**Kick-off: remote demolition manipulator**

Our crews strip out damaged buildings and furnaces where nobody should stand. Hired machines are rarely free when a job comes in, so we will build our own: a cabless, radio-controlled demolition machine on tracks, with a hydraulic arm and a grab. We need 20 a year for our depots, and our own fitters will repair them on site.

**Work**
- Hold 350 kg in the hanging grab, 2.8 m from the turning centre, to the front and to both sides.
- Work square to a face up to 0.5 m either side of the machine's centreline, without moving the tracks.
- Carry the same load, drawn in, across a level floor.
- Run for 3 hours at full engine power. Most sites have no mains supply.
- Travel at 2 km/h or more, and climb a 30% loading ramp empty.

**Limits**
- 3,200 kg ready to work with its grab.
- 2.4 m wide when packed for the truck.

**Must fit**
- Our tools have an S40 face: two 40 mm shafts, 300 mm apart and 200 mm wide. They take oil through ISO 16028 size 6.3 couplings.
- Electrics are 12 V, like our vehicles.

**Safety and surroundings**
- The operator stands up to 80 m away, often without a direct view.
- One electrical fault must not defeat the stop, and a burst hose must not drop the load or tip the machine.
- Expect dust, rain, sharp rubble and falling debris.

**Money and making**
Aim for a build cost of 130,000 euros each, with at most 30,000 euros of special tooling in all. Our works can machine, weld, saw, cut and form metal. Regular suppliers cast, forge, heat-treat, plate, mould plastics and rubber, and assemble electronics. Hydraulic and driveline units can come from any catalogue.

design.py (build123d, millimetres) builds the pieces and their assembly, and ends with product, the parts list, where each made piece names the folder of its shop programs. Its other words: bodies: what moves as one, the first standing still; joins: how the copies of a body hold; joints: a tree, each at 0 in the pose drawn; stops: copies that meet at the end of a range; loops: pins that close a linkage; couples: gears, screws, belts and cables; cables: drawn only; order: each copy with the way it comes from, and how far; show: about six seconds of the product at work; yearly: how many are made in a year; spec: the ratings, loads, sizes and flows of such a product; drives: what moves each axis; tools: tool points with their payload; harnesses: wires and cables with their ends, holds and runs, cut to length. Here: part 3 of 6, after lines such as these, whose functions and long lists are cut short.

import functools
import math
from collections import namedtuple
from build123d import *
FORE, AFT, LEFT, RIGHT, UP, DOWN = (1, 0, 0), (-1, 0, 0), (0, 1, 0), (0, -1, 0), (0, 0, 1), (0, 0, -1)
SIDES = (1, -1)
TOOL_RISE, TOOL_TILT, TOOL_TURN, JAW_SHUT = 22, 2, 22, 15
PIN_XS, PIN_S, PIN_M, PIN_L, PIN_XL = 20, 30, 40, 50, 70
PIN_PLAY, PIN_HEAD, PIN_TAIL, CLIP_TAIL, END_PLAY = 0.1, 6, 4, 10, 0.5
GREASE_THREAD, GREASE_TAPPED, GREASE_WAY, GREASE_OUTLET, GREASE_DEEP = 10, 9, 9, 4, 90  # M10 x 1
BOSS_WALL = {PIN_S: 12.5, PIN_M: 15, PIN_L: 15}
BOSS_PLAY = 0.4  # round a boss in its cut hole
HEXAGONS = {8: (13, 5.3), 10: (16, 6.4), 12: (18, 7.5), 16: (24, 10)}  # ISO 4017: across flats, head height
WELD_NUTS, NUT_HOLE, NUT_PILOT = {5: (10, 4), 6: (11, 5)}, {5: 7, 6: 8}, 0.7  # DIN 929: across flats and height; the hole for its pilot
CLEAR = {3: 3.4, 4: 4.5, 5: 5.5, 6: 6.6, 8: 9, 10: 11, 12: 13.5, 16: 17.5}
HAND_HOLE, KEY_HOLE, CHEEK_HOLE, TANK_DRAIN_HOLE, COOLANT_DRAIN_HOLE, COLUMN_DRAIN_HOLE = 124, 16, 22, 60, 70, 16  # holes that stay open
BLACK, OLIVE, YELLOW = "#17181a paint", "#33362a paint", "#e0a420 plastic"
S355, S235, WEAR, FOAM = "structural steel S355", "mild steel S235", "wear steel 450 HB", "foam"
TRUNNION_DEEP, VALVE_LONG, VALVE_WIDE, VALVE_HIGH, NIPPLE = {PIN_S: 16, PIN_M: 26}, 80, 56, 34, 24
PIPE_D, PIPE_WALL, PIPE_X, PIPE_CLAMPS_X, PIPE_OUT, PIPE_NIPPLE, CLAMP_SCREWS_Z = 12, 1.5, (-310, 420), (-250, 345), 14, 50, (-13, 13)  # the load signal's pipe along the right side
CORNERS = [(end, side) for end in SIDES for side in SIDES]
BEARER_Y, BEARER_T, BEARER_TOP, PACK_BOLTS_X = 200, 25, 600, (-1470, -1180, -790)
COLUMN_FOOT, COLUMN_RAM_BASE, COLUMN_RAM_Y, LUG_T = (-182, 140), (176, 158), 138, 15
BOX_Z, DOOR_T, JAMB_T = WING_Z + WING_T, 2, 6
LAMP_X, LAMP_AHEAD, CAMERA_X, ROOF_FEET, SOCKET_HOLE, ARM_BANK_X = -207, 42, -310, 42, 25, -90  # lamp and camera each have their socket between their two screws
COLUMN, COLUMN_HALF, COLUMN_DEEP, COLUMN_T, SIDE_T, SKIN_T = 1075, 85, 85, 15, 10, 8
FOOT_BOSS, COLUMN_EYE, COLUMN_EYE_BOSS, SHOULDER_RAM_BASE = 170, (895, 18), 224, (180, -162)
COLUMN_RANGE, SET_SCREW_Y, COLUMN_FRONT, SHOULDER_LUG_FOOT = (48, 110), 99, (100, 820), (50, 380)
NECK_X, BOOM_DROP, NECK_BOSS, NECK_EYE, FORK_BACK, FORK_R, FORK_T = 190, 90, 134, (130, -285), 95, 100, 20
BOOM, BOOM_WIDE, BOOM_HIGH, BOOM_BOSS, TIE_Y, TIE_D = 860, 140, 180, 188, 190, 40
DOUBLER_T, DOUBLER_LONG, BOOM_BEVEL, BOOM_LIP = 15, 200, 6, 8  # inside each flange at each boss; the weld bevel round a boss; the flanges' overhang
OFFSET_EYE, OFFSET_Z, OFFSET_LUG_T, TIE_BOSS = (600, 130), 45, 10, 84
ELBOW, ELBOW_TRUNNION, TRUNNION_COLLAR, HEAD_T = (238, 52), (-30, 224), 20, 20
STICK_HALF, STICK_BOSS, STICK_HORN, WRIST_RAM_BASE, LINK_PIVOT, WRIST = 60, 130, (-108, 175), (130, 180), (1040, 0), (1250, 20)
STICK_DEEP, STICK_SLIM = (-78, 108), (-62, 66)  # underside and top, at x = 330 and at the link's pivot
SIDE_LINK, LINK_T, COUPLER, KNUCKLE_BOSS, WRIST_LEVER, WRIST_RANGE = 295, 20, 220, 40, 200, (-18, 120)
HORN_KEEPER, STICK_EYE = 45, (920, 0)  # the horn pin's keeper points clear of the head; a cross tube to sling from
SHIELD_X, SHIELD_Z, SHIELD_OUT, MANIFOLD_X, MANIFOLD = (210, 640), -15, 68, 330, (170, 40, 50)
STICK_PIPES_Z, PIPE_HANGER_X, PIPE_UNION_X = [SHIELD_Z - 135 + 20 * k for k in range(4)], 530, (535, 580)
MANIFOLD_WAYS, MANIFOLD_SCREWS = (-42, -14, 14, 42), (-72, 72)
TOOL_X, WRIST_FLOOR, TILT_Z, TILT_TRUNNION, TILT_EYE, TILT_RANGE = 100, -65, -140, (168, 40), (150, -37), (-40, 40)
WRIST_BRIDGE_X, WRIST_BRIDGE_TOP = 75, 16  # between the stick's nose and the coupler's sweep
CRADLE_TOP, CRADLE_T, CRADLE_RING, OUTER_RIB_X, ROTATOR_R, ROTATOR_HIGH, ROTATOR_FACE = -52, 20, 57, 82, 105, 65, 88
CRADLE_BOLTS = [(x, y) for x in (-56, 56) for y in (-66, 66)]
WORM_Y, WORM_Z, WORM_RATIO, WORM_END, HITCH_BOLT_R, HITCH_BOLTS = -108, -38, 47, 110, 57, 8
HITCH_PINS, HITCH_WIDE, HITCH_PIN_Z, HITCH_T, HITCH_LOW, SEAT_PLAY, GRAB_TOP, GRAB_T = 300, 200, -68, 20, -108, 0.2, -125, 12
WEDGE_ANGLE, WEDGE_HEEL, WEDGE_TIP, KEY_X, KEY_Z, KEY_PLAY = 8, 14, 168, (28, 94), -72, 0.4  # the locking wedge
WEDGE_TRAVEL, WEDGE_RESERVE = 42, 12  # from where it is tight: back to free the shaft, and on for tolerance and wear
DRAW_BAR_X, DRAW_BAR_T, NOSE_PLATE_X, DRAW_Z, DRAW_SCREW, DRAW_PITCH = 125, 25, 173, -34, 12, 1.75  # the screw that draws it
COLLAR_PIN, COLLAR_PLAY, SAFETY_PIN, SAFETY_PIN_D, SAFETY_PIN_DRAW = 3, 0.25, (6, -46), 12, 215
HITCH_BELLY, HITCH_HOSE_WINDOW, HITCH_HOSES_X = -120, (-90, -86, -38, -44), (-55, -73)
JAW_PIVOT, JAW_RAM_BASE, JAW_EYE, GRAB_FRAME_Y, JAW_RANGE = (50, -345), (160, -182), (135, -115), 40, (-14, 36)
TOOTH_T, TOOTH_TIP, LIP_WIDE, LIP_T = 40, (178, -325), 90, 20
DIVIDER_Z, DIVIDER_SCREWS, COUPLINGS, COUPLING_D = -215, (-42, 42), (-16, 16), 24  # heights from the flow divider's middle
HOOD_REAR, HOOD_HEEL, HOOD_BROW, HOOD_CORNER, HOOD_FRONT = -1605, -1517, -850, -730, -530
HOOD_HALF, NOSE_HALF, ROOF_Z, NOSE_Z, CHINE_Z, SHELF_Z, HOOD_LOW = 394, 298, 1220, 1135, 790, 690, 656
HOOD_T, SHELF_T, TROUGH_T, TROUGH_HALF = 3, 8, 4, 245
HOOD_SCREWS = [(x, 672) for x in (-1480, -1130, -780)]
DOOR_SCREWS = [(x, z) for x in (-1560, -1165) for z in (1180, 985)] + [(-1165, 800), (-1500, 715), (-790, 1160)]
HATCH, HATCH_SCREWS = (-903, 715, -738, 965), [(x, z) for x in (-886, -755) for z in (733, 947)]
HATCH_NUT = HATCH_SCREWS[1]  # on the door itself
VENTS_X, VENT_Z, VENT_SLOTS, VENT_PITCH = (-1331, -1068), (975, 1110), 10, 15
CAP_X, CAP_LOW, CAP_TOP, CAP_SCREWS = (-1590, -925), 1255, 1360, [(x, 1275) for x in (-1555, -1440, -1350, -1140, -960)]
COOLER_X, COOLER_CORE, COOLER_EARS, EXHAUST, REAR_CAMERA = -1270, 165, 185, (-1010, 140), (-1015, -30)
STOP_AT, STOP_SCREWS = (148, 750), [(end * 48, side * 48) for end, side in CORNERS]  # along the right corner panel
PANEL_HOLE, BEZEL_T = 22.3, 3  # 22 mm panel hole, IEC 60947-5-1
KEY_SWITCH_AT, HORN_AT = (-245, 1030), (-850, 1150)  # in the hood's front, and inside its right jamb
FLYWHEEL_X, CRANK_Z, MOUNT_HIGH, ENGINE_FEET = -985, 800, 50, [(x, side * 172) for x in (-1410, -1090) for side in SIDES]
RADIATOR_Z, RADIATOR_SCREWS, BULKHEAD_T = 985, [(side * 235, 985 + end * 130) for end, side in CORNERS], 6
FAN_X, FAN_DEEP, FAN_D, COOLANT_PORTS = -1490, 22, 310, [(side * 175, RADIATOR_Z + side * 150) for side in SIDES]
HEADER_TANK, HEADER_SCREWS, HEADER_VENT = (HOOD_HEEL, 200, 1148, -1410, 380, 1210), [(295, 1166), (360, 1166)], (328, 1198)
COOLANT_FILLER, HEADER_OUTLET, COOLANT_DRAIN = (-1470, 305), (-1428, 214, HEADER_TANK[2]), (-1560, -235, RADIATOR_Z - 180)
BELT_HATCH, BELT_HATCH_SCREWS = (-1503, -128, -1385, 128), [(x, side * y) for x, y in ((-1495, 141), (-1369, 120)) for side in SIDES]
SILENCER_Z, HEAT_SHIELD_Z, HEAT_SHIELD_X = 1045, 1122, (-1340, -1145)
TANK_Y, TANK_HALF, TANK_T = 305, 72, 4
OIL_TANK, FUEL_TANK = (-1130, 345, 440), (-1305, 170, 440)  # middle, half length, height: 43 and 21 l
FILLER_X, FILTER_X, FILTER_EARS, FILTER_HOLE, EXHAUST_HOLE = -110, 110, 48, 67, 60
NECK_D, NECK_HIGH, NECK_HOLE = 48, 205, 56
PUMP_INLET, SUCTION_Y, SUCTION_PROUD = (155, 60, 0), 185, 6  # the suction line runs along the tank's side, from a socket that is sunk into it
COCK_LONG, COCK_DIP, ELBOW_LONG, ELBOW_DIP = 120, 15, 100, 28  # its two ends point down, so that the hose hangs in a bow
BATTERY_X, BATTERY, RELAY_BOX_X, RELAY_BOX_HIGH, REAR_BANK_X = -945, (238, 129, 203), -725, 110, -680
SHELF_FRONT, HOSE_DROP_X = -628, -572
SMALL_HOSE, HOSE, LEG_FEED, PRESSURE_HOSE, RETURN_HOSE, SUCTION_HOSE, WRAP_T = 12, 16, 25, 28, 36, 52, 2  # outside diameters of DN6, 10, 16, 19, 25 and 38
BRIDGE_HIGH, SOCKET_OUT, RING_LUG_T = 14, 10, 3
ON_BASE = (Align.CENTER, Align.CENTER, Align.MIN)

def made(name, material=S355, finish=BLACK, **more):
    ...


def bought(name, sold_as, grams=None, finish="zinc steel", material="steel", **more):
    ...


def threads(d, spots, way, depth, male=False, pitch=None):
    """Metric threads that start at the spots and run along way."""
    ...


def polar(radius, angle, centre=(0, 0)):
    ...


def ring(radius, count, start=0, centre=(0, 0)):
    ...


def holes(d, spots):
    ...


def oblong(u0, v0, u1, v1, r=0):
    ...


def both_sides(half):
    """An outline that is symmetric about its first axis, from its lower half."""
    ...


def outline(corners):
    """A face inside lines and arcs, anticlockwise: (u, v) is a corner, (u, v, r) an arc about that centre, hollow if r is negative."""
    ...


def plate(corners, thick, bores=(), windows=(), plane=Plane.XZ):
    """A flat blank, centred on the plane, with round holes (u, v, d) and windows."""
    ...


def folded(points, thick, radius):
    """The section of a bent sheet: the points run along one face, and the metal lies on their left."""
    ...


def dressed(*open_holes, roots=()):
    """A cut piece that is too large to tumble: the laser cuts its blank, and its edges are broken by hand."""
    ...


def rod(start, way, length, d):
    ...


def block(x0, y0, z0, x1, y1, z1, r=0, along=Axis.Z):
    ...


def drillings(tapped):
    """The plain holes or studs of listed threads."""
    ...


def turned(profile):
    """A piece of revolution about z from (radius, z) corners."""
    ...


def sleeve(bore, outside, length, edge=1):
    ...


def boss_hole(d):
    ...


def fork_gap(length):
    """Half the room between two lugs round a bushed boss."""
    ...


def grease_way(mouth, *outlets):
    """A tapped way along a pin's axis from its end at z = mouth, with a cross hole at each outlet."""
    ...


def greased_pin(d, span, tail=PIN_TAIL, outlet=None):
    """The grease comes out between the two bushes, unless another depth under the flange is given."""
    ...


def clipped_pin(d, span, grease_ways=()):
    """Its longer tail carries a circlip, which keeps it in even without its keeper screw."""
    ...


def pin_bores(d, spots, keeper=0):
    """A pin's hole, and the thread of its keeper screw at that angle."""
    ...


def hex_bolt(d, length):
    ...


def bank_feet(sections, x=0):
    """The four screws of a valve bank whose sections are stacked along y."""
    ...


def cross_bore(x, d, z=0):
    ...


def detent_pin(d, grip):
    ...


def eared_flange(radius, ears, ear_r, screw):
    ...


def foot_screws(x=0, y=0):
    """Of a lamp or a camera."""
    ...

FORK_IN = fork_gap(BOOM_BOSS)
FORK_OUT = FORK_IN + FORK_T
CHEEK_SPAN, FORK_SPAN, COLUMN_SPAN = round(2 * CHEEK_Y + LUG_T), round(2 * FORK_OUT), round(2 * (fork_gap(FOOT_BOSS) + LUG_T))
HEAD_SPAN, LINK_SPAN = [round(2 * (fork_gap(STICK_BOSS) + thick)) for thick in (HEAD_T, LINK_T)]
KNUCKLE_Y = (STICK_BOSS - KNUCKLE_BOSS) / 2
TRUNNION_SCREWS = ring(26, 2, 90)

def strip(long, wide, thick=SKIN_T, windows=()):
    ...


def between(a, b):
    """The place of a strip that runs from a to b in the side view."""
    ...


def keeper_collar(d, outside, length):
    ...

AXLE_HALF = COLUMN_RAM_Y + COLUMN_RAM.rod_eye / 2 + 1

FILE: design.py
@made("Column axle", "alloy steel 42CrMo4", "zinc steel")
def make_column_axle():
    """The two bushed and greased rod eyes run on its hardened ends."""
    r = (PIN_M - PIN_PLAY) / 2
    with BuildPart() as axle_bar:
        add(turned([(0, -AXLE_HALF), (r - 1, -AXLE_HALF), (r, 1 - AXLE_HALF), (r, AXLE_HALF - 1), (r - 1, AXLE_HALF), (0, AXLE_HALF)]))
        add([rod((0, 0, side * AXLE_HALF), (0, 0, -side), 26, 12) for side in SIDES], mode=Mode.SUBTRACT)
    return axle_bar.part


@made("Axle cap", S235, "zinc steel")
def make_axle_cap():
    with BuildPart() as cap:
        Cylinder(30, 6)
        Hole(CLEAR[12] / 2)
    return cap.part


@made("Shoulder ram lug")
@dressed()
def make_shoulder_ram_lug():
    """Lapped on the inside of the column's side, so that the cylinder's thrust goes straight into it."""
    (x, z), (heel, toe) = SHOULDER_RAM_BASE, SHOULDER_LUG_FOOT
    corners = [(heel, -70), (x, z, 46), (x + 87, z + 18, -40), (toe, -COLUMN_DEEP), (toe, -45), (240, 20), (heel, 20)]
    return plate(corners, LUG_T, pin_bores(PIN_M, [SHOULDER_RAM_BASE]))


@made("Neck cheek")
@dressed()
def make_neck_cheek():
    low, high = -BOOM_DROP - FORK_OUT, FORK_OUT - BOOM_DROP
    corners = [(0, 0, 58), (*NECK_EYE, 42), (215, low), (FORK_BACK, low), (FORK_BACK, high), (145, high), (110, high + 28)]
    return plate(corners, LUG_T, [(0, 0, boss_hole(PIN_L))] + pin_bores(PIN_M, [NECK_EYE]))


@made("Fork plate")
@dressed()
def make_fork_plate():
    back = FORK_BACK - NECK_X
    corners = [(back, -92), (0, 0, FORK_R), (0, TIE_Y, 42), (back, 100)]
    return plate(corners, FORK_T, pin_bores(PIN_L, [(0, 0)], 90) + pin_bores(PIN_M, [(0, TIE_Y)], 270), plane=Plane.XY)


@made("Fork web")
def make_fork_web():
    return plate(oblong(-88, -FORK_IN, 88, FORK_IN), FORK_T, plane=Plane.YZ)


@made("Boom flange")
@dressed()
def make_boom_flange():
    """The bevel round each boss is welded full, and a 4 mm fillet laid over it."""
    with BuildPart() as flange:
        add(plate([(0, 0, BOOM_WIDE / 2), (BOOM, 0, BOOM_WIDE / 2)], SIDE_T, holes(boss_hole(PIN_L), [(0, 0), (BOOM, 0)]), plane=Plane.XY))
        chamfer([rim.edge() for rim in flange.faces().sort_by(Axis.Z)[-1].inner_wires()], BOOM_BEVEL)
    return flange.part


@made("Boom doubler")
def make_boom_doubler():
    """Takes the boss by a 12 mm fillet all round, and leads its load into the flange and both webs."""
    half = BOOM_WIDE / 2 - BOOM_LIP - SKIN_T
    return plate([(-8, 0, half), (40, -half), (DOUBLER_LONG - 20, 0, 20), (40, half)], DOUBLER_T, [(0, 0, boss_hole(PIN_L))], plane=Plane.XY)


@made("Boom web")
@dressed()
def make_boom_web():
    return plate(oblong(-20, SIDE_T - BOOM_HIGH / 2, BOOM + 20, BOOM_HIGH / 2 - SIDE_T), SKIN_T)


@made("Offset lug")
def make_offset_lug():
    foot = BOOM_WIDE / 2 - BOOM_LIP
    return plate([(OFFSET_EYE[0] - 45, foot), (OFFSET_EYE[0] + 120, foot), (*OFFSET_EYE, 42)], OFFSET_LUG_T, pin_bores(PIN_M, [OFFSET_EYE]), plane=Plane.XY)


@made("Tie bar")
@dressed()
def make_tie_bar():
    with BuildPart() as bar:
        add(strip(BOOM, TIE_D, 25))
        add([rod((x, 0, -20), UP, 40, PIN_M + 2 * BOSS_WALL[PIN_M]) for x in (0, BOOM)], mode=Mode.SUBTRACT)
    return bar.part


@made("Tie spacer")
def make_tie_spacer():
    return sleeve(PIN_M + 1, 54, 2 * (FORK_IN - fork_gap(TIE_BOSS)))


@made("Head cheek")
@dressed()
def make_head_cheek():
    front = NECK_X - FORK_BACK
    corners = [(front, -FORK_OUT), (front + 35, -FORK_OUT), (*ELBOW, 62), (*ELBOW_TRUNNION, 52), (-50, FORK_OUT), (front, FORK_OUT)]
    return plate(corners, HEAD_T, pin_bores(PIN_L, [ELBOW]) + [(*ELBOW_TRUNNION, PIN_M)])


@made("Trunnion collar")
def make_trunnion_collar():
    return keeper_collar(PIN_M, 85, TRUNNION_COLLAR)


@made("Elbow trunnion", "alloy steel 42CrMo4", "zinc steel")
def make_elbow_trunnion():
    seat, deep = HEAD_T + TRUNNION_COLLAR, TRUNNION_DEEP[PIN_M]
    return greased_pin(PIN_M, seat, deep + END_PLAY, seat + deep / 2 - GREASE_OUTLET)  # the grease way ends short of the centre hole


def trunnion_bores(at):
    return [(*at, PIN_S)] + holes(8, [(at[0] + u, at[1] + v) for u, v in TRUNNION_SCREWS])


@made("Trunnion pin", "alloy steel 42CrMo4", "zinc steel")
def make_trunnion_pin():
    r, tip = (PIN_S - PIN_PLAY) / 2, -LUG_T - TRUNNION_DEEP[PIN_S] - END_PLAY
    with BuildPart() as stub:
        add(turned([(0, tip), (r - 1, tip), (r, tip + 1), (r, 0), (35, 0), (35, PIN_HEAD - 1), (34, PIN_HEAD), (0, PIN_HEAD)]))
        add([rod((u, v, 0), UP, PIN_HEAD, CLEAR[8]) for u, v in TRUNNION_SCREWS], mode=Mode.SUBTRACT)
        add(grease_way(PIN_HEAD, -LUG_T - GREASE_OUTLET), mode=Mode.SUBTRACT)
    return stub.part


@made("Stick side")
@dressed()
def make_stick_side():
    corners = [(0, 0, 56), (330, STICK_DEEP[0]), (LINK_PIVOT[0], STICK_SLIM[0]), (*WRIST, 44), (LINK_PIVOT[0], STICK_SLIM[1]), (330, STICK_DEEP[1]), (178, 122),
               (*WRIST_RAM_BASE, 42), (15, 270, -85), (*STICK_HORN, 48)]
    bores = [(0, 0, boss_hole(PIN_L))] + holes(boss_hole(PIN_M), [STICK_EYE, LINK_PIVOT, WRIST]) + pin_bores(PIN_M, [STICK_HORN], HORN_KEEPER) + pin_bores(PIN_M, [WRIST_RAM_BASE])
    return plate(corners, SIDE_T, bores + holes(8, [(MANIFOLD_X + x, SHIELD_Z) for x in MANIFOLD_SCREWS]))


@made("Stick top")
@dressed()
def make_stick_top():
    return strip(1100, 2 * (STICK_HALF - SIDE_T))


@made("Stick belly")
@dressed()
def make_stick_belly():
    with BuildPart() as belly:
        with BuildSketch(Plane.XZ):
            add(folded([(40, -51), (330, STICK_DEEP[0] + 8), (LINK_PIVOT[0], STICK_SLIM[0] + 8), (1205, -26)], SKIN_T, 20))
        extrude(amount=STICK_HALF - SIDE_T, both=True)
    return belly.part


@made("Hose shield", S235)
@dressed(KEY_HOLE)
def make_hose_shield():
    with BuildPart() as shield:
        with BuildSketch():
            add(folded([(SHIELD_X[1], 0), (SHIELD_X[1], SHIELD_OUT), (SHIELD_X[0], SHIELD_OUT), (SHIELD_X[0], 0)], 5, 10))
        extrude(amount=40, both=True)
        add([rod((MANIFOLD_X + x, 0, 0), LEFT, SHIELD_OUT, KEY_HOLE) for x in MANIFOLD_SCREWS], mode=Mode.SUBTRACT)  # the key reaches the manifold's screws
    return shield.part

@made("Pipe hanger", S235)
def make_pipe_hanger():
    """Holds the ends of the stick's pipes against the pull of the wrist's hoses."""
    wide, low = MANIFOLD[1], STICK_PIPES_Z[0]
    corners = [(0, SHIELD_Z), (wide / 2, low, wide / 2), (wide, SHIELD_Z - 40), (10, SHIELD_Z)]
    return plate(corners, JAMB_T, holes(PIPE_D + 1, [(wide / 2, z) for z in STICK_PIPES_Z]), plane=Plane.YZ)


@made("Stick manifold", "steel C45", "zinc steel")
def make_stick_manifold():
    """Four M16 x 1.5 ways, where the hoses of the boom join those of the wrist."""
    with BuildPart() as manifold:
        Box(*MANIFOLD)
        with Locations(*[(x, 0) for x in MANIFOLD_WAYS]):
            Hole(8)
        add([cross_bore(x, CLEAR[8]) for x in MANIFOLD_SCREWS], mode=Mode.SUBTRACT)
    return manifold.part


@made("Link pin", "alloy steel 42CrMo4", "zinc steel")
def make_link_pin():
    return clipped_pin(PIN_M, LINK_SPAN, grease_way(PIN_HEAD, -LINK_SPAN / 2))


@made("Knuckle pin", "alloy steel 42CrMo4", "zinc steel")
def make_knuckle_pin():
    """The nipple in its head feeds the near bush and the rod eye, the one in its tail the far bush."""
    middle = -LINK_SPAN / 2
    return clipped_pin(PIN_M, LINK_SPAN, grease_way(PIN_HEAD, middle + KNUCKLE_Y, middle) + grease_way(-LINK_SPAN - CLIP_TAIL, middle - KNUCKLE_Y))


@made("Side link")
@dressed()
def make_side_link():
    corners = [(0, 0, 40), (SIDE_LINK / 2, -85, -115), (SIDE_LINK, 0, 40), (SIDE_LINK / 2, -85, 195)]
    return plate(corners, LINK_T, pin_bores(PIN_M, [(0, 0)]) + pin_bores(PIN_M, [(SIDE_LINK, 0)], 180))


@made("Coupler plate")
@dressed()
def make_coupler_plate():
    return plate([(0, 0, 46), (COUPLER, 0, 46)], 12, holes(boss_hole(PIN_M), [(0, 0), (COUPLER, 0)]))


# ======================================================================== Wrist and grab
@made("Wrist cheek")
def make_wrist_cheek():
    return plate([(-15, WRIST_FLOOR), (215, WRIST_FLOOR), (WRIST_LEVER, 0, 44), (0, 0, 44)], LUG_T, pin_bores(PIN_M, [(0, 0), (WRIST_LEVER, 0)], 270))


@made("Wrist floor")
def make_wrist_floor():
    return plate(oblong(-FORK_OUT - 4, -CHEEK_SPAN / 2, FORK_OUT + 4, CHEEK_SPAN / 2), LUG_T, plane=Plane.XY)


@made("Wrist bridge")
def make_wrist_bridge():
    """Ties both cheeks to the floor against the tilt cylinder's moment."""
    half = CHEEK_SPAN / 2 - LUG_T
    corners = [(8 - half, WRIST_FLOOR), (half - 8, WRIST_FLOOR), (half, WRIST_FLOOR + 8), (half, WRIST_BRIDGE_TOP), (-half, WRIST_BRIDGE_TOP), (-half, WRIST_FLOOR + 8)]
    return plate(corners, FORK_T, plane=Plane.YZ)


@made("Tilt lug")
def make_tilt_lug():
    top = WRIST_FLOOR - LUG_T - TILT_Z
    return plate([(0, 0, 48), (78, top), (-78, top)], FORK_T, pin_bores(PIN_L, [(0, 0)]), plane=Plane.YZ)


@made("Tilt bracket")
def make_tilt_bracket():
    """Its foot runs down over the cheek onto the floor's edge."""
    root, foot = CHEEK_SPAN / 2, WRIST_FLOOR - LUG_T
    return plate([(root, foot), (root + 10, foot), (*TILT_TRUNNION, 40), (root, 38)], LUG_T, trunnion_bores(TILT_TRUNNION), plane=Plane.YZ)


@made("Cradle rib")
def make_cradle_rib():
    """Rings the tilt boss, and reaches out to the tilt cylinder."""
    corners = [(-95, CRADLE_TOP), (101, CRADLE_TOP), (101, CRADLE_TOP - 18), (*TILT_EYE, 30), (112, 24, -40), (0, 0, CRADLE_RING)]
    return plate(corners, LUG_T, [(0, 0, boss_hole(PIN_L))] + pin_bores(PIN_S, [TILT_EYE]), plane=Plane.YZ)


@made("Cradle end rib")
def make_cradle_end_rib():
    return plate([(-82, CRADLE_TOP), (82, CRADLE_TOP), (0, 0, CRADLE_RING)], LUG_T, [(0, 0, boss_hole(PIN_L))], plane=Plane.YZ)


@made("Cradle plate")
def make_cradle_plate():
    return plate(oblong(-95, -100, 95, 100, 35), CRADLE_T, holes(CLEAR[16], CRADLE_BOLTS), plane=Plane.XY)


ROTATOR = f"tiltrotator worm gearbox for 3 t carriers, {WORM_RATIO}:1, self-locking, bronze thrust rings, 2-way oil swivel, 3000 N m, tilting moment 22 kN m"
HITCH_SCREWS = ring(HITCH_BOLT_R, HITCH_BOLTS)
ROTATOR_THREADS = threads(16, [(x, y, 0) for x, y in CRADLE_BOLTS], DOWN, 22)
ORBITAL_EARS = [(WORM_END, WORM_Y + side * 53.2, WORM_Z) for side in SIDES]  # SAE A two-bolt flange without its pilot
HITCH_THREADS = threads(16, [(x, y, 0) for x, y in HITCH_SCREWS], UP, 26)


@bought("Rotator housing", ROTATOR, 12500, OLIVE, "ductile iron", threads=ROTATOR_THREADS + threads(12, ORBITAL_EARS, AFT, 20))
def make_rotator_housing():
    with BuildPart() as housing:
        add(rod((0, 0, 0), DOWN, ROTATOR_HIGH, 2 * ROTATOR_R))
        add(rod((-WORM_END, WORM_Y, WORM_Z), FORE, 2 * WORM_END, 72))
        add(block(WORM_END - 20, WORM_Y - 68, WORM_Z - 46, WORM_END, WORM_Y + 68, -1, 20, Axis.X))
        add(Pos(0, 0, -ROTATOR_FACE) * turned([(0, 0), (75.05, 0), (75.05, 35.9), (86.2, 35.9), (86.2, 64.1), (0, 64.1)]), mode=Mode.SUBTRACT)
        add([rod((-80.1, WORM_Y, WORM_Z), FORE, 160.2, 44.2), rod((-100, WORM_Y, WORM_Z), FORE, 210, 35.1)], mode=Mode.SUBTRACT)
        add(drillings(ROTATOR_THREADS + threads(12, ORBITAL_EARS, AFT, 20)), mode=Mode.SUBTRACT)
    return housing.part


@bought("Rotator wheel", ROTATOR, 7500, "steel", threads=HITCH_THREADS)
def make_rotator_wheel():
    with BuildPart() as wheel:
        add(turned([(0, 0), (75, 0), (75, 36), (85.5, 36), (85.5, 64), (0, 64)]))
        add(drillings(HITCH_THREADS), mode=Mode.SUBTRACT)
    return wheel.part


def keyed_shaft(start, length, play=0):
    """A 25 mm shaft along x, with its key."""
    return [rod((start, 0, 0), FORE, length, 25 + play), block(start, -4 - play, 0, start + 28, 4 + play, 15 + play)]


@bought("Rotator worm", ROTATOR, 2000, "steel")
def make_rotator_worm():
    with BuildPart() as worm:
        add([rod((-80, 0, 0), FORE, 160, 44), rod((-99, 0, 0), FORE, 207, 35)])
        add(keyed_shaft(WORM_END - 31, 31, 0.04) + keyed_shaft(WORM_END - 20, 31, 0.04), mode=Mode.SUBTRACT)
    return worm.part


ORBITAL = "orbital hydraulic motor 80 cm3, SAE A flange, 25 mm keyed shaft, 160 N m"


@bought("Rotator motor", ORBITAL, 5200, OLIVE, "cast iron")
def make_rotator_motor():
    with BuildPart() as motor:
        add(Pos(6, 0, 0) * plate([(-53.2, 0, 14), (0, -1, 42), (53.2, 0, 14), (0, 1, 42)], 12, holes(CLEAR[12], [(-53.2, 0), (53.2, 0)]), plane=Plane.YZ))
        add([rod((12, 0, 0), FORE, 60, 72), rod((72, 0, 0), FORE, 70, 84), block(25, -32, 0, 85, 32, 52, 6)])
        add([rod((0, 0, 0), FORE, 90, 25.1), rod((79.9, 0, 0), FORE, 30.2, 50.2)], mode=Mode.SUBTRACT)
    return motor.part


@bought("Rotator motor shaft", ORBITAL, 900, "steel")
def make_rotator_motor_shaft():
    with BuildPart() as shaft:
        add(keyed_shaft(-30, 110) + [rod((80, 0, 0), FORE, 30, 50)])
    return shaft.part


HITCH_SPOTS = [(end * HITCH_PINS / 2, HITCH_PIN_Z) for end in SIDES]
HITCH_OUT = HITCH_WIDE / 2 - 1
HITCH_IN = HITCH_OUT - HITCH_T
WEDGE_IN = HITCH_IN - END_PLAY - HITCH_T


@made("Hitch plate")
def make_hitch_plate():
    return plate(oblong(-125, -HITCH_OUT, NOSE_PLATE_X - LUG_T / 2, HITCH_OUT, 10), HITCH_T, [(0, 0, 70)] + holes(CLEAR[16], HITCH_SCREWS), plane=Plane.XY)


@made("Hitch cheek")
@dressed()
def make_hitch_cheek():
    """The hook takes one shaft of the tool; the other swings up into the open seat, and the wedge presses both home. Its key bears on the window's floor."""
    (seat, z), (hook, _), r, home = *HITCH_SPOTS, (PIN_M + SEAT_PLAY) / 2, (SEAT_PLAY + PIN_PLAY) / 2
    corners = [(hook - 16, HITCH_LOW + 8, 8), (-20, HITCH_BELLY), (seat - r - 6, HITCH_BELLY), (seat, z - home, -r), (seat + 25, z + r + 6, 6), (seat + 31, -HITCH_T), (-125, -HITCH_T),
               (hook - 22, z + r + 8, 8), (hook - home, z, -r), (hook - 16, z - r - 8, 8)]
    back, ahead, floor, roof = KEY_X[0] - WEDGE_TRAVEL, KEY_X[1] + WEDGE_RESERVE, KEY_Z - HITCH_T / 2, KEY_Z + HITCH_T / 2 + KEY_PLAY
    key_way = [(back, floor), (ahead, floor + 4, 4), (ahead, roof - 4, 4), (back, roof)]
    return plate(corners, HITCH_T, [(*SAFETY_PIN, SAFETY_PIN_D + 0.5)], [oblong(*HITCH_HOSE_WINDOW, 18), key_way])


@made("Hitch nose")
def make_hitch_nose():
    return plate(oblong(-HITCH_IN, DRAW_Z - 13, HITCH_IN, 0), LUG_T, [(0, DRAW_Z, DRAW_SCREW + 0.5)], plane=Plane.YZ)


@made("Hitch wedge", WEAR)
def make_hitch_wedge():
    """Its slope is self-locking under the shaft, and its throat leaves room to draw it further. Its heel passes under the heads of the hitch's screws."""
    r, front, top, heel_top = (PIN_M - PIN_PLAY) / 2, DRAW_BAR_X + DRAW_BAR_T / 2, DRAW_Z + 13, SAFETY_PIN[1] + 8
    touch, throat = polar(r, -90 - WEDGE_ANGLE, HITCH_SPOTS[0]), polar(WEDGE_RESERVE + 2, 180 - WEDGE_ANGLE, HITCH_SPOTS[0])
    tip = (WEDGE_TIP, touch[1] - (WEDGE_TIP - touch[0]) * math.tan(math.radians(WEDGE_ANGLE)))
    corners = [(WEDGE_HEEL, HITCH_LOW + 10), (KEY_X[1], HITCH_LOW), (WEDGE_TIP, HITCH_LOW), tip, (*throat, -r), (front, DRAW_Z - 10), (front, top),
               (front - 35, top), (front - 50, heel_top), (WEDGE_HEEL, heel_top)]
    play, half = BOSS_PLAY / 2, (HITCH_T + BOSS_PLAY) / 2
    return plate(corners, HITCH_T, windows=[oblong(KEY_X[0] - play, KEY_Z - half, KEY_X[1] + play, KEY_Z + half)])


@made("Wedge key")
def make_wedge_key():
    """Its notch lets the hitch's screws and their key pass."""
    (rear, front), end, notch = KEY_X, HITCH_OUT - END_PLAY, WEDGE_IN - 4.5
    return plate(both_sides([(HITCH_BOLT_R - 5, 20 - notch, -20), (rear, -notch), (rear, -end), (front, -end)]), HITCH_T, plane=Plane.XY)


@made("Wedge draw bar", WEAR)
def make_wedge_draw_bar():
    return plate(oblong(-WEDGE_IN, DRAW_Z - 13, WEDGE_IN, DRAW_Z + 13), DRAW_BAR_T, [(0, DRAW_Z, DRAW_SCREW)], plane=Plane.YZ)


CASTLE_NUT = (10, 15, 16, 3.5)  # DIN 935 M12: height under the slots and over all, crown, slot
COLLAR_PIN_DEEP = LUG_T + COLLAR_PLAY + CASTLE_NUT[0] + CASTLE_NUT[3] / 2  # under the draw screw's head


@bought("Draw screw", f"hexagon bolt ISO 4017 M12 x 100, 10.9, with pin hole DIN 962 S {COLLAR_PIN_DEEP:g} under the head", 90, threads=threads(DRAW_SCREW, [(0, 0, 0)], DOWN, 100, True))
def make_draw_screw():
    """Tightened to 70 N m it pulls with 29 kN, and the greased wedge presses the shaft into its seat with 60 kN."""
    with BuildPart() as screw:
        add(hex_bolt(DRAW_SCREW, 100))
        add(cross_bore(0, COLLAR_PIN, -COLLAR_PIN_DEEP), mode=Mode.SUBTRACT)
    return screw.part


@bought("Castle nut M12", "castle nut DIN 935 M12", 20, threads=threads(DRAW_SCREW, [(0, 0, 0)], UP, CASTLE_NUT[1]))
def make_castle_nut_m12():
    """Pinned to the draw screw, it is the collar by which the screw pushes the wedge back out."""
    body, high, crown, slot = CASTLE_NUT
    with BuildPart() as nut:
        with BuildSketch():
            RegularPolygon(HEXAGONS[DRAW_SCREW][0] / 2, 6, major_radius=False)
        extrude(amount=body)
        with BuildSketch(Plane.XY.offset(body)):
            Circle(crown / 2)
            with PolarLocations(0, 3):
                Rectangle(slot, 2 * crown, mode=Mode.SUBTRACT)
        extrude(amount=high - body)
        Hole(DRAW_SCREW / 2)
    return nut.part


@bought("Spring pin 3x16", "slotted spring pin ISO 8752 3 x 16, heavy duty", 0.6, "blackened spring steel", "spring steel")
def make_spring_pin_3x16():
    with BuildPart() as roll:
        add(sleeve(0.6 * COLLAR_PIN, COLLAR_PIN, CASTLE_NUT[2], 0.2))
        Box(0.4, COLLAR_PIN, CASTLE_NUT[2], align=(Align.CENTER, Align.MAX, Align.CENTER), mode=Mode.SUBTRACT)
    return roll.part


@bought("Hitch safety pin", f"detent pin {SAFETY_PIN_D} x {HITCH_WIDE} with button head, hardened stainless", 230, "stainless steel", "stainless steel 420")
def make_hitch_safety_pin():
    """It goes through both cheeks only when the wedge is home, and then stands behind its heel."""
    return detent_pin(SAFETY_PIN_D, HITCH_WIDE)


@made("Grab ear")
@dressed()
def make_grab_ear():
    corners = [(-165, GRAB_TOP), (165, GRAB_TOP), (*HITCH_SPOTS[0], 42), (50, -60, -35), (-50, -60, -35), (*HITCH_SPOTS[1], 42)]
    return plate(corners, GRAB_T, pin_bores(PIN_M, HITCH_SPOTS, 270))


@made("Grab top")
@dressed()
def make_grab_top():
    return plate(oblong(-175, -122, 175, 122, 15), GRAB_T, plane=Plane.XY)


@made("Grab frame")
@dressed()
def make_grab_frame():
    top = GRAB_TOP - GRAB_T
    half = [(*JAW_PIVOT, 47), (95, -250, -30), (*JAW_RAM_BASE, 34), (165, top)]
    corners = half + [(-c[0], *c[1:]) for c in reversed(half)]
    pivots, bases = ([(end * x, z) for end in SIDES] for x, z in (JAW_PIVOT, JAW_RAM_BASE))
    bores = holes(boss_hole(PIN_M), pivots) + pin_bores(PIN_S, bases, 90)
    bores += [(0, DIVIDER_Z + z, d) for heights, d in ((DIVIDER_SCREWS, CLEAR[8]), (COUPLINGS, COUPLING_D + 1)) for z in heights]
    return plate(corners, LUG_T, bores)


@made("Grab rib")
def make_grab_rib():
    foot, top = GRAB_FRAME_Y + LUG_T, GRAB_TOP - GRAB_T
    return plate([(foot, -295), (foot + 7, -295), (foot + 9, -225), (110, top), (foot, top)], GRAB_T, plane=Plane.YZ)


DIVIDER = "spool flow divider and combiner 50:50, 20 l/min, 250 bar, with end-of-stroke relief"
DIVIDER_THREADS = threads(8, [(0, 0, z) for z in DIVIDER_SCREWS], LEFT, 14) + threads(16, [(0, 0, z) for z in COUPLINGS], LEFT, 14, pitch=1.5)
DIVIDER_HALF, DIVIDER_TOP, COUPLING_LONG = 25, 52, 60


@bought("Flow divider", DIVIDER, 1900, threads=DIVIDER_THREADS)
def make_flow_divider():
    """Keeps the two jaws in step on one valve section."""
    with BuildPart() as body:
        add(block(-DIVIDER_HALF, 0, -DIVIDER_TOP, DIVIDER_HALF, 54, DIVIDER_TOP, 3))
        add(drillings(DIVIDER_THREADS), mode=Mode.SUBTRACT)
    return body.part


@bought("Quick coupling", "flat-face quick coupling ISO 16028 size 6.3, plug and socket, M16 x 1.5", 190, threads=threads(16, [(0, 0, 0)], DOWN, 12, True, 1.5))
def make_quick_coupling():
    r = COUPLING_D / 2
    return turned([(0, -12), (8, -12), (8, 0), (r, 0), (r, 24), (r + 2, 24), (r + 2, 48), (r - 2, 48), (r - 2, COUPLING_LONG), (0, COUPLING_LONG)])


@made("Jaw side", WEAR)
@dressed()
def make_jaw_side():
    serrations = [c for k in range(5) for c in ((76 + 16 * k, -125 - 22 * k), (77 + 16 * k, -141 - 22 * k))]
    corners = [(0, 0, 44), *serrations, (165, -242), (192, -232), (215, -110), (115, 10, 100)]
    return plate(corners, LUG_T, pin_bores(PIN_M, [(0, 0)]) + pin_bores(PIN_S, [JAW_EYE], 180))


JAW_BACK = [(190, -228), (210, -110), (210, 10), (193, 57)]  # its top stays clear of the cylinder when the jaw is open


@made("Jaw back")
def make_jaw_back():
    with BuildPart() as back:
        with BuildSketch(Plane.XZ):
            add(folded(JAW_BACK, SKIN_T, 20))
        extrude(amount=fork_gap(STICK_BOSS), both=True)
    return back.part


@made("Jaw lip")
def make_jaw_lip():
    """A bar from side to side behind the teeth."""
    return strip(LIP_WIDE, 2 * fork_gap(STICK_BOSS), LIP_T)


@made("Jaw tooth", WEAR)
def make_jaw_tooth():
    heel, inside = [spot(between(*JAW_BACK[:2]), at)[::2] for at in ((LIP_WIDE - 6, 0, 0), (0, 0, SKIN_T + LIP_T))]
    return plate([(*TOOTH_TIP, 6), (222, -225), (222, -160), heel, JAW_BACK[0], inside], TOOTH_T)


@bought("Concrete block", "concrete kerb block, the work in hand", 52000, "#c9c9cd paint", "concrete", prop=True)
def make_concrete_block():
    with BuildPart() as kerb:
        Box(2 * spot(Pos(*xz(JAW_PIVOT)) * rise(-JAW_SHUT), xz(TOOTH_TIP))[0] - 12, 580, 140)
        chamfer(kerb.edges(), 15)
    return kerb.part


# ======================================================================== Power pack
TROUGH_FLOOR = BEARER_TOP + TROUGH_T
CORNER_RUN = Vector(HOOD_FRONT - HOOD_CORNER, HOOD_HALF - NOSE_HALF)
CORNER_TOP = ROOF_Z - (ROOF_Z - NOSE_Z) * (HOOD_CORNER - HOOD_BROW) / (HOOD_FRONT - HOOD_BROW)
STRAP_SCREWS = [(BATTERY_X + end * (BATTERY[0] / 2 + 25), -TANK_Y) for end in SIDES]
RELAY_BOX_SCREWS = [(RELAY_BOX_X - 25, side * 68 - TANK_Y) for side in SIDES]
FILLERS = [(tank[0] + FILLER_X, side * TANK_Y) for tank, side in zip((OIL_TANK, FUEL_TANK), SIDES)]  # each tank's drain plug lies under its filler
NECKS = FILLERS + [COOLANT_FILLER]
ROOF_HOLES = holes(NECK_HOLE, NECKS) + [(OIL_TANK[0] + FILTER_X, TANK_Y, 130)]  # under the cooler cap
COOLER_SCREWS = [(COOLER_X + end * COOLER_EARS, side * COOLER_EARS) for end, side in CORNERS]


def tank_screws(tank, x=0, y=0):
    return [(x + end * (tank[1] + 17), y + side * 50) for end, side in CORNERS]


@made("Pack trough", S235)
@dressed(TANK_DRAIN_HOLE)
def make_pack_trough():
    lip = [(HOOD_HALF, HOOD_LOW - 8), (HOOD_HALF, SHELF_Z - SHELF_T)]
    with BuildPart() as trough:
        with BuildSketch(Plane.YZ.offset(HOOD_HEEL)):
            add(folded([(-y, z) for y, z in reversed(lip)] + [(-TROUGH_HALF, BEARER_TOP), (TROUGH_HALF, BEARER_TOP)] + lip, TROUGH_T, 6))
        extrude(amount=HOOD_CORNER - HOOD_HEEL)
        add([rod((x, side * BEARER_Y, BEARER_TOP), UP, TROUGH_T, CLEAR[12]) for x in PACK_BOLTS_X for side in SIDES], mode=Mode.SUBTRACT)
        add([rod((x, y, BEARER_TOP), UP, TROUGH_T, CLEAR[10]) for x, y in ENGINE_FEET], mode=Mode.SUBTRACT)
        add([rod(xz(at, -HOOD_HALF), LEFT, 2 * HOOD_HALF, NUT_HOLE[6]) for at in HOOD_SCREWS], mode=Mode.SUBTRACT)
        with BuildSketch(Plane.XY.offset(BEARER_TOP)):  # the ways to the sump's drain plug and the suction cock and to the fan belt, and the cooling air's inlet
            add(outline(oblong(-1350, -140, -1150, 140, 30)))
            add(outline(oblong(*BELT_HATCH, 20)))
            with Locations(*BELT_HATCH_SCREWS):
                Circle(NUT_HOLE[6] / 2)
            with Locations((-935, 0)), GridLocations(40, 170, 6, 2):
                RectangleRounded(28, 150, 6)
        extrude(amount=TROUGH_T, mode=Mode.SUBTRACT)
        slope = (lip[0][1] - BEARER_TOP) / (HOOD_HALF - TROUGH_HALF)
        with Locations(*[Plane((x, y, BEARER_TOP + slope * (TANK_Y - TROUGH_HALF)), z_dir=(0, -side * slope, 1)) for (x, y), side in zip(FILLERS, SIDES)]):
            Cylinder(TANK_DRAIN_HOLE / 2, 4 * TROUGH_T, mode=Mode.SUBTRACT)
    return trough.part


@made("Belt hatch", S235)
@dressed()
def make_belt_hatch():
    """Under the fan belt and the lower coolant hose."""
    rear, right, front, left = BELT_HATCH
    return plate(oblong(rear - 8, right - 24, front + 27, left + 24, 10), HOOD_T, holes(CLEAR[6], BELT_HATCH_SCREWS), plane=Plane.XY)


@made("Trough end", S235)
@dressed()
def make_trough_end():
    """Rises as the radiator's bulkhead, so that the hood lifts off alone. An ear on its left carries the header tank."""
    top = RADIATOR_Z + 200
    half = [(TROUGH_HALF, BEARER_TOP), (HOOD_HALF, HOOD_LOW - 8), (HOOD_HALF, SHELF_Z), (262, RADIATOR_Z)]
    crown = [(262, top - 100), (HEADER_TANK[4], HEADER_TANK[2]), (HEADER_TANK[4], top), (-262, top)]
    bores = [(0, RADIATOR_Z, FAN_D + 34)] + holes(CLEAR[8], RADIATOR_SCREWS + HEADER_SCREWS) + holes(44, COOLANT_PORTS)
    return plate(half + crown + [(-y, z) for y, z in reversed(half)], BULKHEAD_T, bores, plane=Plane.YZ)


@made("Pack tail", S235)
@dressed(COOLANT_DRAIN_HOLE)
def make_pack_tail():
    heel = HOOD_HEEL - BULKHEAD_T - HOOD_T
    with BuildPart() as tail:
        with BuildSketch(Plane.XZ):
            add(folded([(HOOD_REAR, CHINE_Z - HOOD_T), (heel, SHELF_Z), (heel, HOOD_LOW)], HOOD_T, 6))
        extrude(amount=HOOD_HALF, both=True)
        with Locations(between((HOOD_REAR, CHINE_Z - HOOD_T), (heel, SHELF_Z)) * Pos(66, COOLANT_DRAIN[1], 0)):  # under the radiator's drain plug
            Cylinder(COOLANT_DRAIN_HOLE / 2, 4 * HOOD_T, mode=Mode.SUBTRACT)
    return tail.part


@made("Pack shelf", S235)
@dressed()
def make_pack_shelf():
    bores = holes(8, tank_screws(OIL_TANK, OIL_TANK[0], TANK_Y) + tank_screws(FUEL_TANK, FUEL_TANK[0], -TANK_Y) + bank_feet(8, REAR_BANK_X))
    corners = both_sides([(HOOD_HEEL, -HOOD_HALF), (HOOD_CORNER - 4, -HOOD_HALF), (SHELF_FRONT, -342), (SHELF_FRONT, -55), (REAR_BANK_X - 50, -55)])
    return plate(corners, SHELF_T, bores + holes(6, STRAP_SCREWS + RELAY_BOX_SCREWS) + holes(40, FILLERS), [oblong(-1495, -216, -755, 216, 12)], Plane.XY)


@made("Battery frame", S235)
def make_battery_frame():
    long, wide = BATTERY[0] / 2 + 0.3, BATTERY[1] / 2 + 0.3
    return plate(oblong(-long - 6, -wide - 10, long + 6, wide + 10, 4), TROUGH_T, windows=[oblong(-long, -wide, long, wide)], plane=Plane.XY)


@made("Hood skin", S235)
@dressed()
def make_hood_skin():
    slope = Plane(between((HOOD_BROW, ROOF_Z), (HOOD_FRONT, NOSE_Z)))
    start, end = [math.dist((HOOD_BROW, ROOF_Z), p) for p in ((HOOD_CORNER, CORNER_TOP), (HOOD_FRONT, NOSE_Z))]
    with BuildPart() as skin:
        with BuildSketch(Plane.XZ):
            add(folded([(HOOD_FRONT, NOSE_Z), (HOOD_BROW, ROOF_Z), (HOOD_REAR, ROOF_Z), (HOOD_REAR, CHINE_Z)], HOOD_T, 6))
        extrude(amount=HOOD_HALF, both=True)
        with BuildSketch(slope):
            add(outline([(start, HOOD_HALF), (end, NOSE_HALF), (end, HOOD_HALF)]))
            add(outline([(start, -HOOD_HALF), (end, -HOOD_HALF), (end, -NOSE_HALF)]))
        extrude(amount=2 * HOOD_T, both=True, mode=Mode.SUBTRACT)
        with BuildSketch(Plane.XY.offset(ROOF_Z)):
            add(outline(oblong(COOLER_X - COOLER_CORE - 3, -COOLER_CORE - 3, COOLER_X + COOLER_CORE + 3, COOLER_CORE + 3, 5)))
            for u, v, d in holes(NUT_HOLE[6], COOLER_SCREWS) + ROOF_HOLES + [(*EXHAUST, EXHAUST_HOLE), (*REAR_CAMERA, 2 * SOCKET_HOLE)]:
                with Locations((u, v)):
                    Circle(d / 2)
        extrude(amount=-HOOD_T, mode=Mode.SUBTRACT)
        with BuildSketch(Plane.YZ.offset(HOOD_REAR)):  # the radiator's grille
            with Locations((0, RADIATOR_Z)), GridLocations(210, 36, 2, 9):
                RectangleRounded(195, 24, 4)
        extrude(amount=HOOD_T, mode=Mode.SUBTRACT)
    return skin.part


def hood_side(low):
    heel = [(HOOD_HEEL - 8, z) for z in sorted({SHELF_Z, low}, reverse=True)]
    return [(HOOD_CORNER, low), (HOOD_CORNER, CORNER_TOP), (HOOD_BROW, ROOF_Z), (HOOD_REAR, ROOF_Z), (HOOD_REAR, CHINE_Z), *heel]


@made("Hood jamb", S235)
@dressed()
def make_hood_jamb():
    windows = [oblong(-1480, 735, -1190, 1160, 20), [(-1120, 765, 20), (-792, 765, 20), (-792, 985, 20), (-930, 1140, 20), (-1120, 1140, 20)]]  # the battery passes the second
    return plate(hood_side(HOOD_LOW), JAMB_T, holes(6, DOOR_SCREWS + [HORN_AT] + [at for at in HATCH_SCREWS if at != HATCH_NUT]) + holes(CLEAR[6], HOOD_SCREWS), windows)


@made("Hood door", S235)
@dressed()
def make_hood_door():
    vents = [oblong(x + k * VENT_PITCH, VENT_Z[0], x + k * VENT_PITCH + 9, VENT_Z[1]) for x in VENTS_X for k in range(VENT_SLOTS)]
    bores = [(*at, (NUT_HOLE if at == HATCH_NUT else CLEAR)[6]) for at in DOOR_SCREWS + HATCH_SCREWS]
    return plate(hood_side(SHELF_Z), DOOR_T, bores, vents + [oblong(-868, 750, -772, 930, 15)])


@made("Service hatch", S235)
def make_service_hatch():
    return plate(oblong(*HATCH, 5), DOOR_T, holes(CLEAR[6], HATCH_SCREWS))


def hood_corner(bores=()):
    return plate([(0, SHELF_Z - SHELF_T), (CORNER_RUN.length, BEARER_TOP + 2), (CORNER_RUN.length, NOSE_Z), (0, CORNER_TOP)], HOOD_T, bores)


@made("Hood corner left", S235)
@dressed(roots=[(CORNER_RUN.length, -HOOD_T / 2, CHINE_Z)])
def make_hood_corner_left():
    return hood_corner()


@made("Hood corner right", S235)
@dressed(roots=[(CORNER_RUN.length, HOOD_T / 2, CHINE_Z)])
def make_hood_corner_right():
    return hood_corner([(*STOP_AT, 64)] + holes(NUT_HOLE[6], [(STOP_AT[0] + u, STOP_AT[1] + v) for u, v in STOP_SCREWS]))


@made("Hood front", S235)
@dressed(roots=[(-HOOD_T / 2, side * NOSE_HALF, CHINE_Z) for side in SIDES])
def make_hood_front():
    return plate(oblong(-NOSE_HALF, BEARER_TOP + 2, NOSE_HALF, NOSE_Z), HOOD_T, [(*KEY_SWITCH_AT, PANEL_HOLE)], plane=Plane.YZ)


@made("Stop plate", S235)
def make_stop_plate():
    return plate(oblong(-62, -62, 62, 62, 5), DOOR_T, [(0, 0, PANEL_HOLE)] + holes(CLEAR[6], STOP_SCREWS), plane=Plane.XY)


@made("Cap post", S235)
@dressed()
def make_cap_post():
    rear, front, under = CAP_X[0] + 15, CAP_X[1] - 15, CAP_LOW + 2
    legs = [c for x in (-1510, -1030) for c in ((x - 18, under), (x - 18, ROOF_Z), (x + 18, ROOF_Z), (x + 18, under))]
    return plate([(rear, under), *legs, (front, under), (front, CAP_LOW + 42), (rear, CAP_LOW + 42)], JAMB_T, holes(6, CAP_SCREWS))


@made("Cooler cap", S235)
@dressed()
def make_cooler_cap():
    rear, front = CAP_X
    with BuildPart() as cap:
        with BuildSketch(Plane.YZ.offset(rear + 8)):
            add(folded([(HOOD_HALF, CAP_LOW), (HOOD_HALF, CAP_TOP), (-HOOD_HALF, CAP_TOP), (-HOOD_HALF, CAP_LOW)], HOOD_T, 4))
        extrude(amount=front - rear - 16)
        with BuildSketch(Plane.XZ):
            add(folded([(front + 18, CAP_LOW), (front, CAP_TOP), (rear, CAP_TOP), (rear - 18, CAP_LOW)], HOOD_T, 4))
        extrude(amount=HOOD_HALF - 9, both=True)
        with BuildSketch(Plane.XZ):
            add(outline([(-1428, CAP_LOW), (-1368, CAP_LOW), (-1350, CAP_TOP - 25), (-1410, CAP_TOP - 25)]))
        extrude(amount=HOOD_HALF, both=True, mode=Mode.SUBTRACT)
        add([rod((x, y, CAP_TOP), DOWN, HOOD_T, d) for x, y, d in holes(NUT_HOLE[5], foot_screws(*REAR_CAMERA)) + [(*REAR_CAMERA, SOCKET_HOLE), (*EXHAUST, EXHAUST_HOLE)]], mode=Mode.SUBTRACT)
        add([rod((x, y, CAP_TOP), DOWN, HOOD_T, HAND_HOLE) for x, y in NECKS], mode=Mode.SUBTRACT)  # hand holes round the filler caps
        add([rod(xz(at, -HOOD_HALF), LEFT, 2 * HOOD_HALF, CLEAR[6]) for at in CAP_SCREWS], mode=Mode.SUBTRACT)
    return cap.part


def tank_floor(tank):
    return plate(oblong(-tank[1] - 30, -TANK_HALF - 10, tank[1] + 30, TANK_HALF + 10, 8), SHELF_T, holes(CLEAR[8], tank_screws(tank)) + [(FILLER_X, 0, WAY_D)], plane=Plane.XY)


def tank_wrap(tank, bores=(), ports=(), bends=2):
    _, half, high = tank
    with BuildPart() as wrap:
        with BuildSketch(Plane.XZ):
            add(folded([(half, 0), (half, high), (-half, high), (-half, 0)][:bends + 2], TANK_T, 6))
        extrude(amount=TANK_HALF, both=True)
        add([rod((x, y, high), DOWN, TANK_T, d) for x, y, d in [(FILLER_X, 0, 40), *bores]] + [rod((half, y, z), AFT, TANK_T, WAY_D) for y, z in ports], mode=Mode.SUBTRACT)
    return wrap.part


def tank_side(tank, bores=()):
    return plate(oblong(-tank[1] - 3, 0, tank[1] + 3, tank[2] + 3), TANK_T, bores)


OIL_OUTLET, FUEL_OUTLET, OIL_DRAIN, FUEL_RETURN, SUCTION_D, WAY_D = (-190, 75), (60, 30), (230, 260), (40, 235), 38, 12
TRAVEL_DRAINS = [(-45, 330), (-45, 380)]  # in the oil tank's front
Port = namedtuple("Port", "thread pitch socket deep flats ferrule")
SMALL_PORT, SUCTION_PORT = Port(18, 1.5, 28, 14, 24, 26), Port(48, 2, 62, 24, 55, 60)
FILTER_SCREWS = [(FILTER_X + end * FILTER_EARS, 0) for end in SIDES]


@made("Oil tank floor", S235)
def make_oil_tank_floor():
    return tank_floor(OIL_TANK)


@made("Filter pad", S235)
def make_filter_pad():
    """Its threads end on the tank's top, so that no oil creeps up them."""
    bores = [(0, 0, FILTER_HOLE)] + holes(6, [(end * FILTER_EARS, 0) for end in SIDES])
    return plate(oblong(-64, -46, 64, 46, 25), SHELF_T, bores, plane=Plane.XY)


@made("Oil tank wrap", S235)
def make_oil_tank_wrap():
    return tank_wrap(OIL_TANK, [(FILTER_X, 0, FILTER_HOLE + 1)], TRAVEL_DRAINS)


@made("Oil tank side", S235)
def make_oil_tank_side():
    return tank_side(OIL_TANK)


@made("Oil tank port side", S235)
def make_oil_tank_port_side():
    return tank_side(OIL_TANK, [(*OIL_OUTLET, SUCTION_PORT.socket + BOSS_PLAY), (*OIL_DRAIN, WAY_D)])


@made("Fuel tank floor", S235)
def make_fuel_tank_floor():
    return tank_floor(FUEL_TANK)


@made("Fuel tank wrap", S235)
def make_fuel_tank_wrap():
    return tank_wrap(FUEL_TANK, bends=1)

@made("Fuel tank end", S235)
def make_fuel_tank_end():
    return plate(oblong(-TANK_HALF, 0, TANK_HALF, FUEL_TANK[2] - TANK_T), TANK_T, plane=Plane.YZ)


@made("Fuel tank side", S235)
def make_fuel_tank_side():
    return tank_side(FUEL_TANK)


@made("Fuel tank port side", S235)
def make_fuel_tank_port_side():
    return tank_side(FUEL_TANK, holes(WAY_D, [FUEL_OUTLET, FUEL_RETURN]))


def port_thread(port, male=False):
    """From the socket's face."""
    return threads(port.thread, [(0, 0, 0)], DOWN, port.deep - 2 * male, male, port.pitch)


def weld_socket(port):
    return turned([(port.thread / 2, -port.deep), (port.socket / 2, -port.deep), (port.socket / 2, 0), (port.thread / 2, 0)])


def port_fitting(port, hose=0, bore=0):
    """A sealed stud with its hexagon and, unless it is a plug, the ferrule that is crimped on the hose."""
    with BuildPart() as fitting:
        with BuildSketch():
            RegularPolygon(port.flats / 2, 6, major_radius=False)
        extrude(amount=port.deep / 2)
        add(drillings(port_thread(port, male=True)))
        if hose:
            add(rod((0, 0, 0), UP, port.ferrule, hose + 2))
            Hole(bore / 2)
    return fitting.part


@bought("Weld socket M18", "weld-on socket M18 x 1.5", 40, BLACK, S235, threads=port_thread(SMALL_PORT))
def make_weld_socket_m18():
    return weld_socket(SMALL_PORT)


@bought("Weld socket M48", "weld-on socket M48 x 2", 230, BLACK, S235, threads=port_thread(SUCTION_PORT))
def make_weld_socket_m48():
    return weld_socket(SUCTION_PORT)


@bought("Hose fitting DN6", "crimp hose fitting DN6, stud M18 x 1.5 with seal", 40, threads=port_thread(SMALL_PORT, male=True))
def make_hose_fitting_dn6():
    return port_fitting(SMALL_PORT, SMALL_HOSE, 5)


@bought("Hose fitting DN10", "crimp hose fitting DN10, stud M18 x 1.5 with seal", 55, threads=port_thread(SMALL_PORT, male=True))
def make_hose_fitting_dn10():
    return port_fitting(SMALL_PORT, HOSE, 8)


COCK_OUT, ELBOW_OUT = TANK_Y - TANK_HALF - TANK_T - SUCTION_PROUD - SUCTION_Y, SUCTION_Y - PUMP_INLET[1]


def angle_fitting(out, long):
    """A stud that its lock nut sets at any angle; out from the port the way turns along x, to the hose's ferrule."""
    with BuildPart() as fitting:
        with BuildSketch():
            RegularPolygon(SUCTION_PORT.flats / 2, 6, major_radius=False)
        extrude(amount=8)
        add([*drillings(port_thread(SUCTION_PORT, male=True)), rod((0, 0, 0), UP, out, SUCTION_D + 8), block(-26, -26, out - 26, 26, 26, out + 26, 12, Axis.Y)])
        add([rod((0, 0, out), FORE, long, SUCTION_D + 8), rod((long, 0, out), AFT, SUCTION_PORT.ferrule, SUCTION_HOSE + 2)])
        add([rod((0, 0, out + 21), DOWN, out + 21 + SUCTION_PORT.deep, SUCTION_D), rod((0, 0, out), FORE, long, SUCTION_D - 2)], mode=Mode.SUBTRACT)
    return fitting.part


@bought("Hose fitting DN38", "crimp suction hose fitting DN38, long 90 degree elbow, adjustable stud M48 x 2 with seal", 1300, threads=port_thread(SUCTION_PORT, male=True))
def make_hose_fitting_dn38():
    return angle_fitting(ELBOW_OUT, ELBOW_LONG)


@bought("Suction cock", "angle ball cock DN38 for suction lines, lever latched open, adjustable stud M48 x 2 with seal, hose tail with clamp", 1200, "brass", "brass",
        threads=port_thread(SUCTION_PORT, male=True))
def make_suction_cock():
    """Shuts the tank off while the pump or its hose is changed. Its lever is reached from under the trough."""
    with BuildPart() as cock:
        add(angle_fitting(COCK_OUT, COCK_LONG))
        add([rod((0, -26, COCK_OUT), RIGHT, 12, 16), block(-10, -42, COCK_OUT - 10, 95, -38, COCK_OUT + 10, 6, Axis.Y)])
    return cock.part


@bought("Drain plug", "hexagon plug DIN 7604 M18 x 1.5 with seal", 45, threads=port_thread(SMALL_PORT, male=True))
def make_drain_plug():
    return port_fitting(SMALL_PORT)


@bought("Filler neck", f"weld-on steel filler neck {NECK_D} x {NECK_HIGH}, threaded", 890, BLACK, S235, threads=threads(NECK_D, [(0, 0, NECK_HIGH)], DOWN, 16, True, 2))
def make_filler_neck():
    return turned([(20, 0), (NECK_D / 2, 0), (NECK_D / 2, NECK_HIGH), (20, NECK_HIGH)])


@bought("Filler cap", f"vented filler cap M{NECK_D} x 2 with dipstick", 90, "black plastic", "PA6", threads=threads(NECK_D, [(0, 0, 0)], DOWN, 14, pitch=2))
def make_filler_cap():
    return turned([(0, 0), (NECK_D / 2, 0), (NECK_D / 2, -14), (33, -14), (33, 8), (29, 12), (0, 12)])


@bought("Return filter", "tank-top return filter 100 l/min, 10 micron, with bypass", 900, "aluminium", "aluminium")
def make_return_filter():
    with BuildPart() as unit:
        add(turned([(0, -190), (33, -190), (33, 0), (37, 0), (37, 50), (30, 58), (0, 58)]))
        add(Rot(0, 0, 90) * eared_flange(40, FILTER_EARS, 10, 6))
    return unit.part


MOUNT_THREADS = threads(10, [(0, 0, 0)], UP, 14) + threads(10, [(0, 0, MOUNT_HIGH)], DOWN, 14)


@bought("Engine mount", "anti-vibration mount 50 x 50 M10, two tapped holes", 190, "black rubber", "steel", threads=MOUNT_THREADS)
def make_engine_mount():
    with BuildPart() as mount:
        Cylinder(25, MOUNT_HIGH, align=ON_BASE)
        add(drillings(MOUNT_THREADS), mode=Mode.SUBTRACT)
    return mount.part


PUMP_EARS = [(FLYWHEEL_X, side * 73, CRANK_Z) for side in SIDES]  # SAE B two-bolt flange, 101.6 pilot
FOOT_Z = TROUGH_FLOOR + MOUNT_HIGH
SILENCER_BOSSES = [(x, EXHAUST[1], HEAT_SHIELD_Z) for x in HEAT_SHIELD_X]
ENGINE_THREADS = threads(12, PUMP_EARS, AFT, 24) + threads(8, SILENCER_BOSSES, DOWN, 14)
STARTER_POST, EARTH_POSTS, ENGINE_SOCKET = (-1135, -150, 905), [(-1030, -90, 935), (-1000, -45, 955)], (-1040, -70, 1040)


@bought("Diesel engine", "three-cylinder diesel engine 1.1 l, 18.7 kW at 3000 rpm, with starter and glow plugs and their relays, 12 V 60 A alternator, "
        "fuel solenoid, bus terminator, pusher fan, air cleaner, silencer and SAE B pump drive",
        112000, "#4a5560 paint", "cast iron", threads=ENGINE_THREADS)
def make_diesel_engine():
    with BuildPart() as engine:
        add(block(-1440, -105, 700, -1050, 105, 985, 25, Axis.X))  # crankcase
        add([block(-1420, -85, 625, -1080, 85, 700, 20), rod((-1250, 0, 625), DOWN, 10, 22)])  # sump and its drain plug
        add(block(-1430, -95, 985, -1050, 95, 1065, 12))  # head
        add(block(-1415, -60, 1050, -1075, 60, 1120, 22, Axis.X))  # rocker cover
        add(rod((FLYWHEEL_X, 0, CRANK_Z), AFT, 65, 300))  # flywheel housing
        add([block(x - 28, -195, FOOT_Z, x + 28, 195, FOOT_Z + 12, 10) for x, _ in ENGINE_FEET[::2]])
        add([rod((-1440, 0, CRANK_Z), AFT, 30, 125), rod((-1430, 0, RADIATOR_Z), AFT, 60, 90), rod((FAN_X, 0, RADIATOR_Z), AFT, FAN_DEEP, FAN_D)])  # pulleys and fan
        add([rod((-1290, -140, 820), FORE, 170, 85), rod((-1230, -150, 875), FORE, 110, 50), rod(STARTER_POST, DOWN, 20, 18)])  # starter
        add([rod(at, DOWN, 30, 22) for at in EARTH_POSTS] + [rod(ENGINE_SOCKET, AFT, SOCKET_OUT, 24)])
        add([rod(at, UP, 14, 8) for at in (STARTER_POST, *EARTH_POSTS)])
        add([rod((-1385, 148, 900), FORE, 120, 115), rod((-1098, -90, 1000), RIGHT, 70, 76)])  # alternator and oil filter
        add([rod((-1370, EXHAUST[1], SILENCER_Z), FORE, 255, 125), rod((-1115, EXHAUST[1], SILENCER_Z), FORE, 125, 40), rod((*EXHAUST, CAP_TOP + 5), DOWN, 320, 38)])  # silencer and tail pipe
        add([rod(at, DOWN, 20, 24) for at in SILENCER_BOSSES])
        add([rod((-960, -10, 1075), LEFT, 120, 120), rod((-1080, 30, 1085), FORE, 80, 42)])  # air cleaner
        add([rod((x, y, FOOT_Z), UP, 12, CLEAR[10]) for x, y in ENGINE_FEET], mode=Mode.SUBTRACT)
        add([rod((FLYWHEEL_X, 0, CRANK_Z), AFT, 12, 101.7), *drillings(ENGINE_THREADS)], mode=Mode.SUBTRACT)
    return engine.part
